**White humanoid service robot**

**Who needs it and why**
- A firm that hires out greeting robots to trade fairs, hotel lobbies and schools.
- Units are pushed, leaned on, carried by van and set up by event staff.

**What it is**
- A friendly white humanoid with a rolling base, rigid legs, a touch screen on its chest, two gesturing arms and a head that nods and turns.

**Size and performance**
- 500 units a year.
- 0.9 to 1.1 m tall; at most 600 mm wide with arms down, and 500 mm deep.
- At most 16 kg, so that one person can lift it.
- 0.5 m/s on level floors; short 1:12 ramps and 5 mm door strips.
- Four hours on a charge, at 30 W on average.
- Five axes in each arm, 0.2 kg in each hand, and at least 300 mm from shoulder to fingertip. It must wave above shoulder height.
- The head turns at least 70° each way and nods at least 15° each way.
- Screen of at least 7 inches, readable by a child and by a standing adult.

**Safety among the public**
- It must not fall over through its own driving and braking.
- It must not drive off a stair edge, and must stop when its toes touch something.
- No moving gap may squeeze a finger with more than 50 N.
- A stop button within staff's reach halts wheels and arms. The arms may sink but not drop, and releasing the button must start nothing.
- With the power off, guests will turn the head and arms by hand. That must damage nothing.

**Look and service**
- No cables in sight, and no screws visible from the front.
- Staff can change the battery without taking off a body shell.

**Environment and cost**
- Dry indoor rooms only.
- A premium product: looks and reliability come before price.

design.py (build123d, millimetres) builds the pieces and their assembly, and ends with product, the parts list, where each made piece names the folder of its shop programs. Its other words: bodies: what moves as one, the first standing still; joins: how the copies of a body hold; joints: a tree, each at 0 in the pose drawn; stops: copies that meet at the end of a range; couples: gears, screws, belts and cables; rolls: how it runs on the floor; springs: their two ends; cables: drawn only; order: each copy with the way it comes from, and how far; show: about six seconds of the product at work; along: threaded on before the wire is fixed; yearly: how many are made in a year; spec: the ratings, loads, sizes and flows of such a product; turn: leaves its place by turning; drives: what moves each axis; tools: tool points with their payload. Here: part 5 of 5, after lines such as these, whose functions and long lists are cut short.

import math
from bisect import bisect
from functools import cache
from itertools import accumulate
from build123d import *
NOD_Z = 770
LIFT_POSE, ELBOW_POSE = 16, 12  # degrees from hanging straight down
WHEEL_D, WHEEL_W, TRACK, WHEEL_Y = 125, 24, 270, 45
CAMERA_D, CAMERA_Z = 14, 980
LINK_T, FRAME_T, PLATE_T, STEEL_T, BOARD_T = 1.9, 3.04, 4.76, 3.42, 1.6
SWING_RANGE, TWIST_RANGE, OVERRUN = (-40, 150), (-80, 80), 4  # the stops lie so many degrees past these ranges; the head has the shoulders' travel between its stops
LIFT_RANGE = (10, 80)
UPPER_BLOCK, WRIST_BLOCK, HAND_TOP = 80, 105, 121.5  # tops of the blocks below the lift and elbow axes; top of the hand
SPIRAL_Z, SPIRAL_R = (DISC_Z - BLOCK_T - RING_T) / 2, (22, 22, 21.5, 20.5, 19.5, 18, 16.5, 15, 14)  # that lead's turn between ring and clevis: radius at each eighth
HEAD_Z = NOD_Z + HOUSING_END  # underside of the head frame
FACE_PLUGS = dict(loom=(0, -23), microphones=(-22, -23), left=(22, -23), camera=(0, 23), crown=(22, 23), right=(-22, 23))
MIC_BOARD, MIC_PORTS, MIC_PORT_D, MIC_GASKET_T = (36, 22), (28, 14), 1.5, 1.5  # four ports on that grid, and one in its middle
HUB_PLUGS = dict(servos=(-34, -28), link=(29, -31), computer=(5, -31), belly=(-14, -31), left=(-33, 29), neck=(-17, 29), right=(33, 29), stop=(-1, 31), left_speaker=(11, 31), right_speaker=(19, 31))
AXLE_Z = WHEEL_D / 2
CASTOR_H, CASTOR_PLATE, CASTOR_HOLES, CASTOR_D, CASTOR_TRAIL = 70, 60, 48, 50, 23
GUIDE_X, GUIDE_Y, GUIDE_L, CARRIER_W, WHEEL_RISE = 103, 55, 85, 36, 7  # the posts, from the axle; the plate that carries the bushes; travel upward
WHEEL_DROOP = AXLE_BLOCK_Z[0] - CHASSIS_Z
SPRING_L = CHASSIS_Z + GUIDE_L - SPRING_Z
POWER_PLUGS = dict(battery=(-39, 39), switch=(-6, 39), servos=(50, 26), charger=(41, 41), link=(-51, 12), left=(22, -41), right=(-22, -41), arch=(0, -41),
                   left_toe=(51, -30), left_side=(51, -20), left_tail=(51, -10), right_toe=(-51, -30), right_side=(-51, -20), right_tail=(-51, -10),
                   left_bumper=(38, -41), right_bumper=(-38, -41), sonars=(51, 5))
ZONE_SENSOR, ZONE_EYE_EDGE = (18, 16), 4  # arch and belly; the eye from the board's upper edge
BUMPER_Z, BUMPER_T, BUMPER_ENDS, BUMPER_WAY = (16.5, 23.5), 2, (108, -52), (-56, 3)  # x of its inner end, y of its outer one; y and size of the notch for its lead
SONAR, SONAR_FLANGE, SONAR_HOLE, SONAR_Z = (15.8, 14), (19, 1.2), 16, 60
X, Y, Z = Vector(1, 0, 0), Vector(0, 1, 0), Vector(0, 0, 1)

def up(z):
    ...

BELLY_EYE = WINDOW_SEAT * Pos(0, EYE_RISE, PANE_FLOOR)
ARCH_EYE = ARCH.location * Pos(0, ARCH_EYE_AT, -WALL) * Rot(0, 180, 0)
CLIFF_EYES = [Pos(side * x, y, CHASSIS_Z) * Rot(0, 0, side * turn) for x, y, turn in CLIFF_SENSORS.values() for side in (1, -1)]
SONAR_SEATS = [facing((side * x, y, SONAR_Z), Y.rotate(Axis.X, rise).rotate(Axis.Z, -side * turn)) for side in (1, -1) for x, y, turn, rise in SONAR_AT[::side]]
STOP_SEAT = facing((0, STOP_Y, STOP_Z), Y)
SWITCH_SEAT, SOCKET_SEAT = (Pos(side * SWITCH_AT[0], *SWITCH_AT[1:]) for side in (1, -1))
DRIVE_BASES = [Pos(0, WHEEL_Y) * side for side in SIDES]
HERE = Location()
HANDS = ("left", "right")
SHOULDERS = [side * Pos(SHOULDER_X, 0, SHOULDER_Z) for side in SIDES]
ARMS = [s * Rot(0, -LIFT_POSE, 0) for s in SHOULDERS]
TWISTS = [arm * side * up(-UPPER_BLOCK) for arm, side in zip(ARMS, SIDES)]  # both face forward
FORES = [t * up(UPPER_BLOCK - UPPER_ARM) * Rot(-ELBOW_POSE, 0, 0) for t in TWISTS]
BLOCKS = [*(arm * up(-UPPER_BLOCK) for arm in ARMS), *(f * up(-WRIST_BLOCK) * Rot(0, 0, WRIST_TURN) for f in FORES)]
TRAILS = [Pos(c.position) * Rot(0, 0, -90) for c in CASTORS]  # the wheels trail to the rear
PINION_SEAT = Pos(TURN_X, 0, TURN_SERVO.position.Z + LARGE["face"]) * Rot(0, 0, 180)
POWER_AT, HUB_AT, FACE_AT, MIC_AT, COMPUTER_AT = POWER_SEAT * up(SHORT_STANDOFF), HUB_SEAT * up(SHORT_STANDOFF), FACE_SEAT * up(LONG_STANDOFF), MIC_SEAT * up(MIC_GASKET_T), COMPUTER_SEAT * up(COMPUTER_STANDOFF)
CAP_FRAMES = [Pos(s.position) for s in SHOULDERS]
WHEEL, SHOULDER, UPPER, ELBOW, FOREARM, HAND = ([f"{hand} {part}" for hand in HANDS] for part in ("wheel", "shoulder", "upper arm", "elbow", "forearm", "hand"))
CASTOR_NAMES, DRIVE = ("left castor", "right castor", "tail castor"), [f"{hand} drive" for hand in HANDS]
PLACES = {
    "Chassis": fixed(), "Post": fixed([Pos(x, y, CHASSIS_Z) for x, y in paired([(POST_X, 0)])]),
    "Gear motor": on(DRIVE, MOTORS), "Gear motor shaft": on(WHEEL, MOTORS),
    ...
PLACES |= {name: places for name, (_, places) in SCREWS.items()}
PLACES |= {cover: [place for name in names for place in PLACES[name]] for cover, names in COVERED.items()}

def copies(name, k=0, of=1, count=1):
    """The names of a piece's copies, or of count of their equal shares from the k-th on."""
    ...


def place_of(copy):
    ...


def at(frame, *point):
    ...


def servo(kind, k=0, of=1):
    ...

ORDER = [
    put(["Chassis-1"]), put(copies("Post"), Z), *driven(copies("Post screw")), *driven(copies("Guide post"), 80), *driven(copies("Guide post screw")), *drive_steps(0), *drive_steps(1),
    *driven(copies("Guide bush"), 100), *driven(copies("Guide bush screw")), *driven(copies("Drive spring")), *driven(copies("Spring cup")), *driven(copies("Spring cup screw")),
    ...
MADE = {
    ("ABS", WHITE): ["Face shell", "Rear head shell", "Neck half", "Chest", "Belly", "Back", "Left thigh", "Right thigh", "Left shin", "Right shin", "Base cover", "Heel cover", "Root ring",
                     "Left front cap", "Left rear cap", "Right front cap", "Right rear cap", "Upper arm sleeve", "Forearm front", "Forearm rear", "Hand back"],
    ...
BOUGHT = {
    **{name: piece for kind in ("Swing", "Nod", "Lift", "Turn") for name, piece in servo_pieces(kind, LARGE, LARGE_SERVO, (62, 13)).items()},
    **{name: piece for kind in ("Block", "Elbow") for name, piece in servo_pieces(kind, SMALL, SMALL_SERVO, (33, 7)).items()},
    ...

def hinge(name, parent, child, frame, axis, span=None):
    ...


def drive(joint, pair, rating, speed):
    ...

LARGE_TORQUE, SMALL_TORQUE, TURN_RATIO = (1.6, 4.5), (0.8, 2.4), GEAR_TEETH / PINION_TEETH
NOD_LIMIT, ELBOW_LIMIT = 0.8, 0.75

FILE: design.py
JOINTS = [hinge("nod", "base", "neck", up(NOD_Z), X, (-20, 20)), hinge("turn", "neck", "head", up(HEAD_Z), Z, (-80, 80)), hinge("pinion", "head", "pinion", PINION_SEAT, Z),
          {"name": "stop", "type": "slide", "on": "base", "moves": "stop button", "at": at(STOP_SEAT, 0, 0, 27), "axis": list(-Y), "range": [0, 4]},
          hinge("main switch", "base", "rocker", SWITCH_SEAT, -X, (0, 20))]
DRIVES = [drive("nod", servo("Nod"), (NOD_LIMIT, NOD_LIMIT), 60), drive("turn", servo("Turn"), [0.9 * TURN_RATIO * t for t in LARGE_TORQUE], 90)]
for k, (hand, side) in enumerate(zip(HANDS, (1, -1))):
    JOINTS += [{"name": DRIVE[k], "type": "slide", "on": "base", "moves": DRIVE[k], "at": at(DRIVE_BASES[k], GUIDE_X, 0, AXLE_Z), "axis": list(Z), "range": [-WHEEL_DROOP, WHEEL_RISE],
                "holds_by": "load", "lifted": True},  # it droops only where the floor falls away
               hinge(WHEEL[k], DRIVE[k], WHEEL[k], Pos(side * TRACK / 2, WHEEL_Y, AXLE_Z), X),
               hinge(f"{hand} swing", "base", SHOULDER[k], CAP_FRAMES[k], -X, SWING_RANGE),
               hinge(f"{hand} lift", SHOULDER[k], UPPER[k], SHOULDERS[k], -Y, [a - LIFT_POSE for a in LIFT_RANGE]),
               hinge(f"{hand} twist", UPPER[k], ELBOW[k], TWISTS[k], side * Z, TWIST_RANGE),
               hinge(f"{hand} elbow", ELBOW[k], FOREARM[k], FORES[k], -X, (-ELBOW_POSE, 90 - ELBOW_POSE)),
               hinge(f"{hand} wrist", FOREARM[k], HAND[k], BLOCKS[2 + k], side * Z, (-90, 90))]
    DRIVES += [drive(WHEEL[k], copies("Gear motor", k, 2) + copies("Gear motor shaft", k, 2), (0.35, 1.2), 456),
               drive(f"{hand} swing", servo("Swing", k, 2), LARGE_TORQUE, 90), drive(f"{hand} lift", servo("Lift", k, 2), LARGE_TORQUE, 90),
               drive(f"{hand} twist", servo("Block", k, 4), SMALL_TORQUE, 120), drive(f"{hand} elbow", servo("Elbow", k, 2), (ELBOW_LIMIT, ELBOW_LIMIT), 120), drive(f"{hand} wrist", servo("Block", 2 + k, 4), SMALL_TORQUE, 120)]
for name, trail in zip(CASTOR_NAMES, TRAILS):
    JOINTS += [hinge(f"{name} swivel", "base", f"{name} fork", trail, Z), hinge(f"{name} wheel", f"{name} fork", f"{name} wheel", trail * Pos(-CASTOR_TRAIL, 0, CASTOR_D / 2 - CASTOR_H), Y)]
BODIES = {"base": []}
for name, places in PLACES.items():
    for n, (body, _) in enumerate(places, 1):
        BODIES.setdefault(body, []).append(f"{name}-{n}")
JOINS = [["Visor-1", "Face shell-1", "glue"], ["Arch trim-1", "Base cover-1", "glue"], ["Belly window-1", "Belly-1", "glue"], ["Display gasket-1", "Display-1", "glue"],
         ["Hand back-1", "Left hand-1", "glue"], ["Hand back-2", "Right hand-1", "glue"], ["Battery pad-1", "Battery strap-1", "glue"], ["Main switch body-1", "Heel cover-1", "snap"],
         *([c, "Back-1", "glue"] for c in copies("Speaker")), *([f"{where} touch pad-1", "Rear head shell-1", "glue"] for where in ("Left", "Right")), ["Crown touch pad-1", "Face shell-1", "glue"],
         ["Microphone gasket-1", "Rear head shell-1", "glue"], ["Microphone array-1", "Microphone gasket-1", "glue"], ["Arch sensor-1", "Base cover-1", "glue"], ["Belly sensor-1", "Belly-1", "glue"],
         *([f"{hand.title()} bumper-1", "Skirt-1", "glue"] for hand in HANDS), *([c, "Heel cover-1", "glue"] for c in copies("Sonar")), *([a, b, "glue"] for a, b in zip(copies("Elbow splice"), copies("Elbow servo"))),
         ["Idler bush-1", "Head frame-1", "press"], *([c, "Neck gear-1", "press"] for c in copies("Gear dowel")), ["Diamond pin-1", "Bearing housing-3", "press"],
         *([c, housing, "press"] for c, housing in zip(copies("Housing dowel"), copies("Bearing housing"))),
         *([c, holder, "snap"] for bush, kind in (("Yoke bush", "Yoke"), ("Shaft bush", "Hollow shaft")) for c, holder in zip(copies(bush), copies(kind))),
         *([c, bracket, "press"] for k, bracket in enumerate(copies("Castor bracket") + copies("Tail bracket")) for c in copies("Clinch nut", k, 3)),
         *([c, shell, "press"] for c, shell in zip(copies("Arm plug") + copies("Shoulder plug") + copies("Elbow plug") + copies("Hand plug"),
                                                   ["Left rear cap-1", "Right rear cap-1", *copies("Forearm rear"), *sorted(2 * copies("Forearm rear")),
                                                    "Left rear cap-1", "Right rear cap-1", *copies("Elbow cover"), "Left hand-1", "Right hand-1"])),
         *([c, band, "glue"] for c, band in zip(copies("Band cap"), copies("Elbow band"))),
         # The inserts are knurled and melted in
         *([c, shell, "press"] for c, shell in zip(copies("Cover insert"), ["Base cover-1"] * 4 + ["Heel cover-1"] * 2)),
         *([c, shell, "press"] for c, shell in zip(copies("Shell insert"), ["Pelvis-1"] * 2 + ["Chest-1"] * 4 + ["Belly-1"] * 2))]


def cable(d, finish, *runs):
    """Each run is a body, a frame and points in it. The cable passes each point midway between the directions from the last point and to the next."""
    points = [(body, (frame * Pos(p)).position) for body, frame, *run in runs for p in run]
    ends = [points[0], *points, points[-1]]
    ways = [((b[1] - p[1]).normalized() if b is not p else Vector()) + ((p[1] - a[1]).normalized() if a is not p else Vector()) for a, p, b in zip(ends, points, ends[2:])]
    return {"d": d, "finish": finish, "through": [[body, [round(v, 2) for v in p], [round(v, 3) for v in way.normalized()]] for (body, p), way in zip(points, ways)]}


def plug(frame, at_, body="base", rise=12, dx=0.0):
    """The run that leaves a board's socket."""
    return body, frame, (at_[0] + dx, at_[1], BOARD_T + 1), (at_[0] + dx, at_[1], BOARD_T + rise)


def into(run):
    return (*run[:2], *run[:1:-1])


def via(*points, body="base", side=1):
    return (body, HERE, *((side * x, y, z) for x, y, z in points))


def power(name, dx=0.0):
    return plug(POWER_AT, POWER_PLUGS[name], dx=dx)


def hub(name, dx=0.0):
    return plug(HUB_AT, HUB_PLUGS[name], dx=dx)


def face(name):
    return "head", FACE_AT, (*FACE_PLUGS[name], -1), (*FACE_PLUGS[name], -12)


def zone_sensor(eye):
    return sensor(eye * Pos(0, ZONE_EYE_EDGE - ZONE_SENSOR[1] / 2))


def sonar(k, dz=0.0):
    return "base", up(dz) * SONAR_SEATS[k], (0, 0, -SONAR[1] - 5), (0, 0, -SONAR[1])


def sensor(eye, body="base"):
    return body, eye, (0, 0, 16), (0, 0, BOARD_T + 4)


def spiral(side):
    return [Vector(0, r, SPIRAL_Z).rotate(Axis.Z, side * 45 * k) for k, r in enumerate(SPIRAL_R)]


def arm_cables(k):
    s, hand, arm = (1, -1)[k], HANDS[k], TWISTS[k]
    handed = lambda body, *points: (body, arm, *((s * x, y, z) for x, y, z in points))
    turn = spiral(s)
    return [cable(FLAT_BUS, BUS, hub(hand), via((33, 54, 624), (37, 44, 670), (40.5, 30, 697), (40.5, 19, 702.5), (40.5, 10, 702.5), side=s)),
            cable(FLAT_BUS, BUS, via((40.5, -10, 702.5), (40.5, -23.5, 702), (44, -42, 692), (57, -52, 678), (76.5, -51, 682.5), (86, -46, 703), (81, -37, 717), (78.5, -24, 720), side=s),
                  via((78.5, -12, 720), (82, -2, 720), (94, 0, 720), (117, -0.5, 719), (124, -0.5, 722.5), (127, -2, 732), (126.5, -8.5, 735), (126, -15.5, 729.5), (130, -14, 718), body=SHOULDER[k], side=s),
                  (UPPER[k], ARMS[k], (-20, -4 * s, -6), (-19.5, 0, -14), (-15.5, 0, -17.5), (-10, 0, -17.5))),
            cable(FLAT_BUS, BUS, handed(UPPER[k], (10, 0, 62.5), (15, -1, 61), (19, -1, 56), (17.5, -6, 41.5), (14, -15.5, 27.5), (12.5, -18, 18), (12, -14.5, 13.5), (12, -8, 12.5))),
            cable(ROUND_BUS, BUS, handed(UPPER[k], (12, 8, 12.5), (12, 13, 12), (11, 19.5, 8), (11, 22.5, 1), (10, 22, -9), (4, 22, -15)), (UPPER[k], arm, *turn[:5]), (ELBOW[k], arm, *turn[5:]),
                  handed(ELBOW[k], (-7.5, 14, -17), (-10.5, 13.8, -22), (-10.5, 13.6, -26.5))),
            cable(FLAT_BUS, BUS, handed(ELBOW[k], (-10.5, 15.5, -37.5), (-9.5, 16.5, -42), (-5, 18.8, -44), (-1, 20.3, -40.5), (0, 16, -35.3), (0, 9, -35))),
            cable(FLAT_BUS, BUS, handed(ELBOW[k], (-10.5, 12, -37.5), (-9.5, 13, -45)), (ELBOW[k], arm, (2 - 6 * s, 13, -54), (8 - 2 * s, 6, -62.5), (11, -4, -61.5), (12.3, -10.5, -61), (12.3, -15, -63)),
                  (FOREARM[k], FORES[k], (11.5, -14, -26), (9.5, -6.5, -35), (7.5, 10.5, -40), (7, 18, -51), (8, 10, -62), (8.5, -5, -65), (11, -15, -69), (17, -19, -74), (22, -16, -81), (21, -12.5, -89),
                   (15.5, -12, -92.5), (8, -12, -92.5)))]


# Rails and cables
#   Battery, 12.8 V, 25 A, with its own protection: both leads go straight to the power board and its 15 A fuse; from there a loop runs through the main switch.
#     The charging socket (14.6 V, 2 A) feeds the battery behind that fuse, through a 3 A fuse and a diode, also with the robot off. While it charges, the controller keeps the wheels still.
#   Motor rail, 12.8 V, 15 A, behind the stop relay: two DRV8871 drivers (2 A each) with a six-wire lead to each gear motor and its encoder;
#     a heavy pair up the left leg to the hub board, which fuses three servo buses: each arm (swing, lift, twist, elbow, wrist) with 5 A, and the neck (nod, turn) with 3 A.
#     These fuses bear all of a bus's servos stalling at once (8 A and 5 A) for a moment, and blow if that lasts. Each servo has its own driver and encoder, lets go after two seconds of stall, and hands power and data on.
#     The lift servos are limited to the torque that the arm's weight needs, and back off when they meet more; nod and elbows have the fixed limits above.
#   Bus leads: flat, three cores of 0.5 mm2 (5.1 x 1.7, good for 7.5 A). Across the twist joint: three twisted cores of 0.34 mm2 (good for 5 A), bonded with silicone into the slots of ring and clevis.
#     Between them the lead lies as one turn of a spiral, which winds and unwinds without being pulled through either. It ends in the junction of a Y lead, whose two flat tails go to the elbow servo's
#     rear socket and to the wrist servo, so that each contact takes one core. The elbow servo's front socket stays empty. Bus plugs take one core of 0.5 mm2 a contact.
#   Stop: the button's two contacts each open a relay on the power board. One drops the motor rail and shorts it, which damps the arms; the other parts the wheel motors from their drivers and shorts them.
#     The relays hold themselves from the motor rail, so they stay off when the button is let out, until the controller gives a start pulse at a touch on the screen. It reads both loops and the rail, and can drop them too.
#   Link, up the right leg: battery rail (2 A fuse), serial line, and both relays' loops, which the hub board hands on to the stop button.
#   5 V, 0.5 A, on the power board: controller, encoders, six step sensors, the arch sensor and two contact strips, a lead each; one I2C lead runs on from sonar to sonar.
#     Each strip ends in a resistor, so the controller tells a touch and a broken lead from rest; at either it stops the wheels.
#   5 V, 3 A, on the hub board: two amplifiers and their speakers (red is plus on both), belly sensor, computer.
#     The computer's lead has a screened return of its own for the sound, which meets only the amplifiers' differential inputs.
#     The computer feeds the display, and the face board through the neck; that feeds camera, microphones and touch pads.
#   Leads to the power board have 80 mm or more to spare, for its tray; those to the back and the head shells 100 mm, so that they are plugged before the shell closes.
#   A cable is threaded with its crimped contacts bare, and these are then pushed into their plugs. The plugs aren't drawn, and a lead of several cores is one cable
RED, BLACK, BUS, SIGNAL = "red rubber", "black rubber", "black rubber", "grey rubber"
FLAT_BUS, ROUND_BUS = 1.7, 3
POLES = ((RED, 1), (BLACK, -1))
STEP_WAYS = dict(toe=[(45, -56, 95), (60, -51, 124), (86, -44, 112), (99, -38, 66), (132, -38, 50), (163, -56, 50), (183, -82, 50), (196, -112, 49), (184, -140, 56)],
                 side=[(50, -46, 100), (64, -36, 150), (86, -18, 152), (88, 18, 126), (89, 62, 114), (89, 100, 110), (98, 120, 100), (116, 124, 78), (134, 126, 58)],
                 tail=[(52, -34, 96), (62, -36, 138), (82, -24, 138), (84, 20, 116), (84, 64, 108), (84, 100, 104), (82, 124, 78), (88, 146, 46), (96, 176, 42), (94, 202, 48), (80, 213, 51)])
BUMPER_LEAD = [(32, -60, 92), (54, -58, 126), (84, -52, 116), (102, -44, 62), (134, -43, 44), (166, -38, 46), (183, -38, 40), (188, -41, 28), (189, -49, 20.5), (194, -55, 21.5), (200, BUMPER_WAY[0], 22.5)]
SONAR_LEAD = [(54, -22, 92), (60, -32, 130), (76, -31, 144), (89, -16, 143), (93, 20, 132), (95, 62, 120), (116, 82, 112), (124, 116, 96), (122, 136, 76)]
CABLES = [
    cable(3, RED, via((-58, 123.5, 122), (-53, 116, 127), (-46, 102, 128), (-44, 70, 128), (-34, 30, 146), (-30, -8, 142), (-30, -24, 114), (-34, -4, 88), (-36.5, 10, 66)), into(power("battery", 2.5))),
    cable(3, RED, via((-100, 142.5, 80), (-98, 136, 69), (-86, 124, 68), (-81.8, 104, 84), (-81, 72, 104), (-62, 48, 108), (-18, 24, 140), (-10, -10, 146), (-8, -26, 118), (-8, -4, 90), (-8.5, 10, 66)), into(power("switch", -2.5))),
    cable(3, RED, via((-100, 149.5, 80), (-99, 144, 61), (-86, 125, 60), (-81.8, 102, 78), (-81, 71, 98), (-62, 52, 101), (-13, 26, 136), (-4, -10, 146), (-3, -26, 118), (-3, -4, 90), (-3.5, 10, 66)), into(power("switch", 2.5))),
    cable(3, BLACK, via((-58, 81.5, 122), (-56, 68, 124), (-42, 30, 140), (-35, -8, 138), (-35, -24, 112), (-39, -4, 88), (-41.5, 10, 66)), into(power("battery", -2.5))),
    cable(3.5, BLACK, via((100, 146, 86), (99, 139, 70), (88, 124, 62), (81.8, 102, 76), (80.5, 71, 97), (58, 46, 104), (20, 24, 140), (10, -10, 146), (12, -24, 118), (30, -2, 90), (40, 12, 66)), into(power("charger"))),
    *(cable(3.5, SIGNAL, power(hand), via((22, -64, 80), (20, -46, 118), (18, -18, 122), (17, 0, 96), (18, 8, 66), side=s), via((18, 22, 47), (18, 38, 44.5), body=body, side=s)) for hand, body, s in zip(HANDS, DRIVE, (1, -1))),
    *(cable(2.4, SIGNAL, power(f"{hand}_{where}"), via(*way, side=s), sensor(CLIFF_EYES[2 * n + k])) for n, (where, way) in enumerate(STEP_WAYS.items()) for k, (hand, s) in enumerate(zip(HANDS, (1, -1)))),
    *(cable(1.6, SIGNAL, power(f"{hand}_bumper"), via(*BUMPER_LEAD, side=s)) for hand, s in zip(HANDS, (1, -1))),
    cable(2.4, SIGNAL, power("sonars"), via(*SONAR_LEAD), sonar(0, 3)),
    *(cable(2.4, SIGNAL, into(sonar(k, -3)), via((122, 150, 64), (102, 172, 72), (82, 196, 72), (64, 209, 64), side=s), sonar(n, -3)) for k, n, s in ((0, 1, 1), (3, 2, -1))),
    cable(2.4, SIGNAL, into(sonar(1, 3)), via((52, 207, 74), (30, 198, 88), (-30, 198, 88), (-52, 207, 74)), sonar(2, 3)),
    cable(2.4, SIGNAL, power("arch"), via((0, -63, 67), (0, -41, 99), (1, -52, 113), (6, -66, 104), (4, -78, 68), (1, -90, 54)), zone_sensor(ARCH_EYE)),
    cable(6, RED, power("servos"), via((52, -1, 80), (51, 4, 129), (53, -7, 162), (50, -31, 166), (47, -47, 144), (44, -36, 120), (41, -11, 120), (43, 4, 146), (50, 8, 200), (55, 4, 300), (55, 5, 450), (55, 3, 504), (38, 17, 524), (7, 54, 513), (7, 76, 530), (20, 73, 550)), into(hub("servos"))),
    cable(4.5, SIGNAL, power("link"), via((51, -10, 80), (52, 1, 129), (53, -8, 162), (51, -32, 166), (48, -46, 146), (45, -36, 126), (44, -12, 128), (45, 6, 154), (50, 8, 200), (55, 4, 300), (57, 6, 450), (45, -1, 504), (34, 22, 523), (42, 56, 517), (44, 72, 532), (37, 68, 548), side=-1), into(hub("link"))),
    *(cable(1.6, colour, hub("stop", -pole - 2.5 * s), via((6 * s, 54, 630 + pole), (36 * s, 58, 650 + 2 * pole), (62 * s, 52, 676 + 2 * pole), (52 * s, 42, 708 - 2 * pole), (26 * s, 30, 699 + 4 * pole), (9 * s, 31, 690 + 6.5 * pole), (4.4 * s, 43, 690 + 6.5 * pole)))
      for s in (1, -1) for colour, pole in POLES),
    *(cable(1.6, colour, hub(f"{hand}_speaker", -pole), via((10 * s - 14, 58, 604 + pole), (30 * s, 62, 574 + pole), (62 * s, 60, 552 + pole), (90 * s, 52, 576 + pole), (84 * s, 50, 612 + pole), (62 * s, 58, 627 + pole), (56 * s, 69.5, 628 + 2 * pole)))
      for hand, s in zip(HANDS, (1, -1)) for colour, pole in POLES),
    cable(4, SIGNAL, hub("computer"), via((-6, 64, 541), (-5, 63, 522), (-5, 34, 515), (-4, -2, 525), (-6, -36, 512), (-12, -57, 526), (-14, -54, 542), (-14, -35, 550))),
    cable(2.4, SIGNAL, hub("belly"), via((12, 53, 542), (11, 46, 528), (12, 24, 526), (8, -22, 514), (2, -58, 516)), zone_sensor(BELLY_EYE)),
    cable(4, SIGNAL, via((47, -40, 590), (57, -42, 595), (68, -56, 612), (66, -76, 646), (50, -90, 656), (35, -96, 657))),
    *arm_cables(0), *arm_cables(1),
    cable(FLAT_BUS, BUS, hub("neck"), via((18, 54, 624), (19, 49, 646), (19, 29, 676), (10, 27, 728), (1, 21, 749), (0, 10, 752.5))),
    cable(FLAT_BUS, BUS, via((0, -10, 752.5), (0, -19.5, 757.5), (0, -20, 776)), via((0, -7, 785), (-0.5, -2.7, 793), (1, -3.2, 806), (0, -2.2, 870), (-0.5, -2.2, 879.5), body="neck"),
          via((5, -3, 892.5), (16, 10, 897), (26.5, 26.5, 885), (25.5, 25.5, 856), (29, 19.5, 849), (35, 17.5, 847), body="head")),
    cable(4, SIGNAL, via((47, -40, 572), (61, -40, 582), (63, -39, 603), (39, -31, 616), (22, 0, 621), (-6, 27, 639), (-23, 25, 680), (-12, 28, 735), (-7, 22, 774)),
          via((-1, 8, 785), (0, 1.4, 794), (-1, 1.4, 810), (0, 1.4, 870), (0, 1.4, 878), body="neck"), via((-1, -6, 898), (0, -21, 901), (0, -38, 885), body="head"), into(face("loom"))),
    cable(3, SIGNAL, face("camera"), via((0, -35, 932), (0, -21, 959), (0, -28, 976), (0, -40, CAMERA_Z), body="head")),
    cable(3, SIGNAL, face("microphones"), via((-24, -32, 886), (-36, 0, 902), (-40, 50, 912), (-12, 80, 920), (24, 64, 934), (24, 28, 944), (6, 12, 964), body="head"), sensor(MIC_AT * Pos(0, MIC_PORTS[1] / 2), "head")),
    cable(1.6, SIGNAL, face("left"), via((28, -32, 886), (44, -14, 920), (50, 20, 948), (56, 54, 930), (66, 58, 896), (82, 40, 881), (101, 34, 880), body="head")),
    cable(1.6, SIGNAL, face("right"), via((-24, -32, 930), (-34, -14, 958), (-44, 24, 960), (-54, 60, 932), (-64, 62, 896), (-82, 42, 881), (-101, 34, 880), body="head")),
    cable(1.6, SIGNAL, face("crown"), via((20, -30, 924), (14, 6, 918), (-6, 36, 924), (-20, 22, 950), (-12, -4, 964), (-2, -18, 982), (0, -20, 996), body="head")),
]

product = {
    "name": "White humanoid service robot",
    "yearly": 500,
    "pieces": {name: {"folder": name.lower().replace(" ", "_"), "material": material, "finish": finish} for (material, finish), names in MADE.items() for name in names} | BOUGHT,
    "bodies": BODIES, "joins": JOINS, "joints": JOINTS, "drives": DRIVES, "order": ORDER, "cables": CABLES,
    "stops": [{"joint": joint, "at": end, "between": pair} for k, joint in enumerate(DRIVE)
              for end, pair in ((WHEEL_RISE, [f"Guide bush-{2 * k + 1}", f"Spring cup-{2 * k + 1}"]), (-WHEEL_DROOP, [f"Axle block-{k + 1}", "Chassis-1"]))],
    "springs": [{"copy": c, "from": [body, at(place_of(c))], "to": ["base", at(place_of(c), 0, 0, SPRING_L)]} for k, body in enumerate(DRIVE) for c in copies("Drive spring", k, 2)],
    "couples": [{"follows": "pinion", "drive": "turn", "ratio": TURN_RATIO, "between": ["Pinion-1", "Neck gear-1"]}],
    "rolls": {"along": list(-Y), "wheels": [*([w, f"Wheel-{k + 1}"] for k, w in enumerate(WHEEL)), *([f"{n} wheel", f"Castor wheel-{k + 1}"] for k, n in enumerate(CASTOR_NAMES))]},
    "tools": [{"on": f"{hand.title()} hand-1", "at": at(fore, 0, 0, -HAND_TOP - 45), "payload_kg": 0.2} for hand, fore in zip(HANDS, FORES)],
    "show": [{"move": {"roll": 250, "turn": 45}, "seconds": 1.2},
             {"move": {"right swing": 110, "right lift": 20, "right elbow": 55, "right wrist": -70, "nod": -12, "turn": -40}, "seconds": 1.3},
             {"move": {"right twist": 45, "left swing": 35, "left elbow": 60, "left wrist": 70}, "seconds": 0.7},
             {"move": {"right twist": -40, "left lift": 45, "left twist": 60, "turn": 55}, "seconds": 0.9},
             {"move": {"right swing": 40, "right twist": 0, "right wrist": 60, "left elbow": 10, "left wrist": -30, "nod": 15, "turn": 0}, "seconds": 1},
             {"move": {name: 0 for name in ("nod", *(f"{hand} {axis}" for hand in HANDS for axis in ("swing", "lift", "twist", "elbow", "wrist")))}, "seconds": 1}],
    "spec": {"size": [None, None, 1000], "grams": 12500, "volts": 12.8, "watts": 30, "run_hours": 4},
}
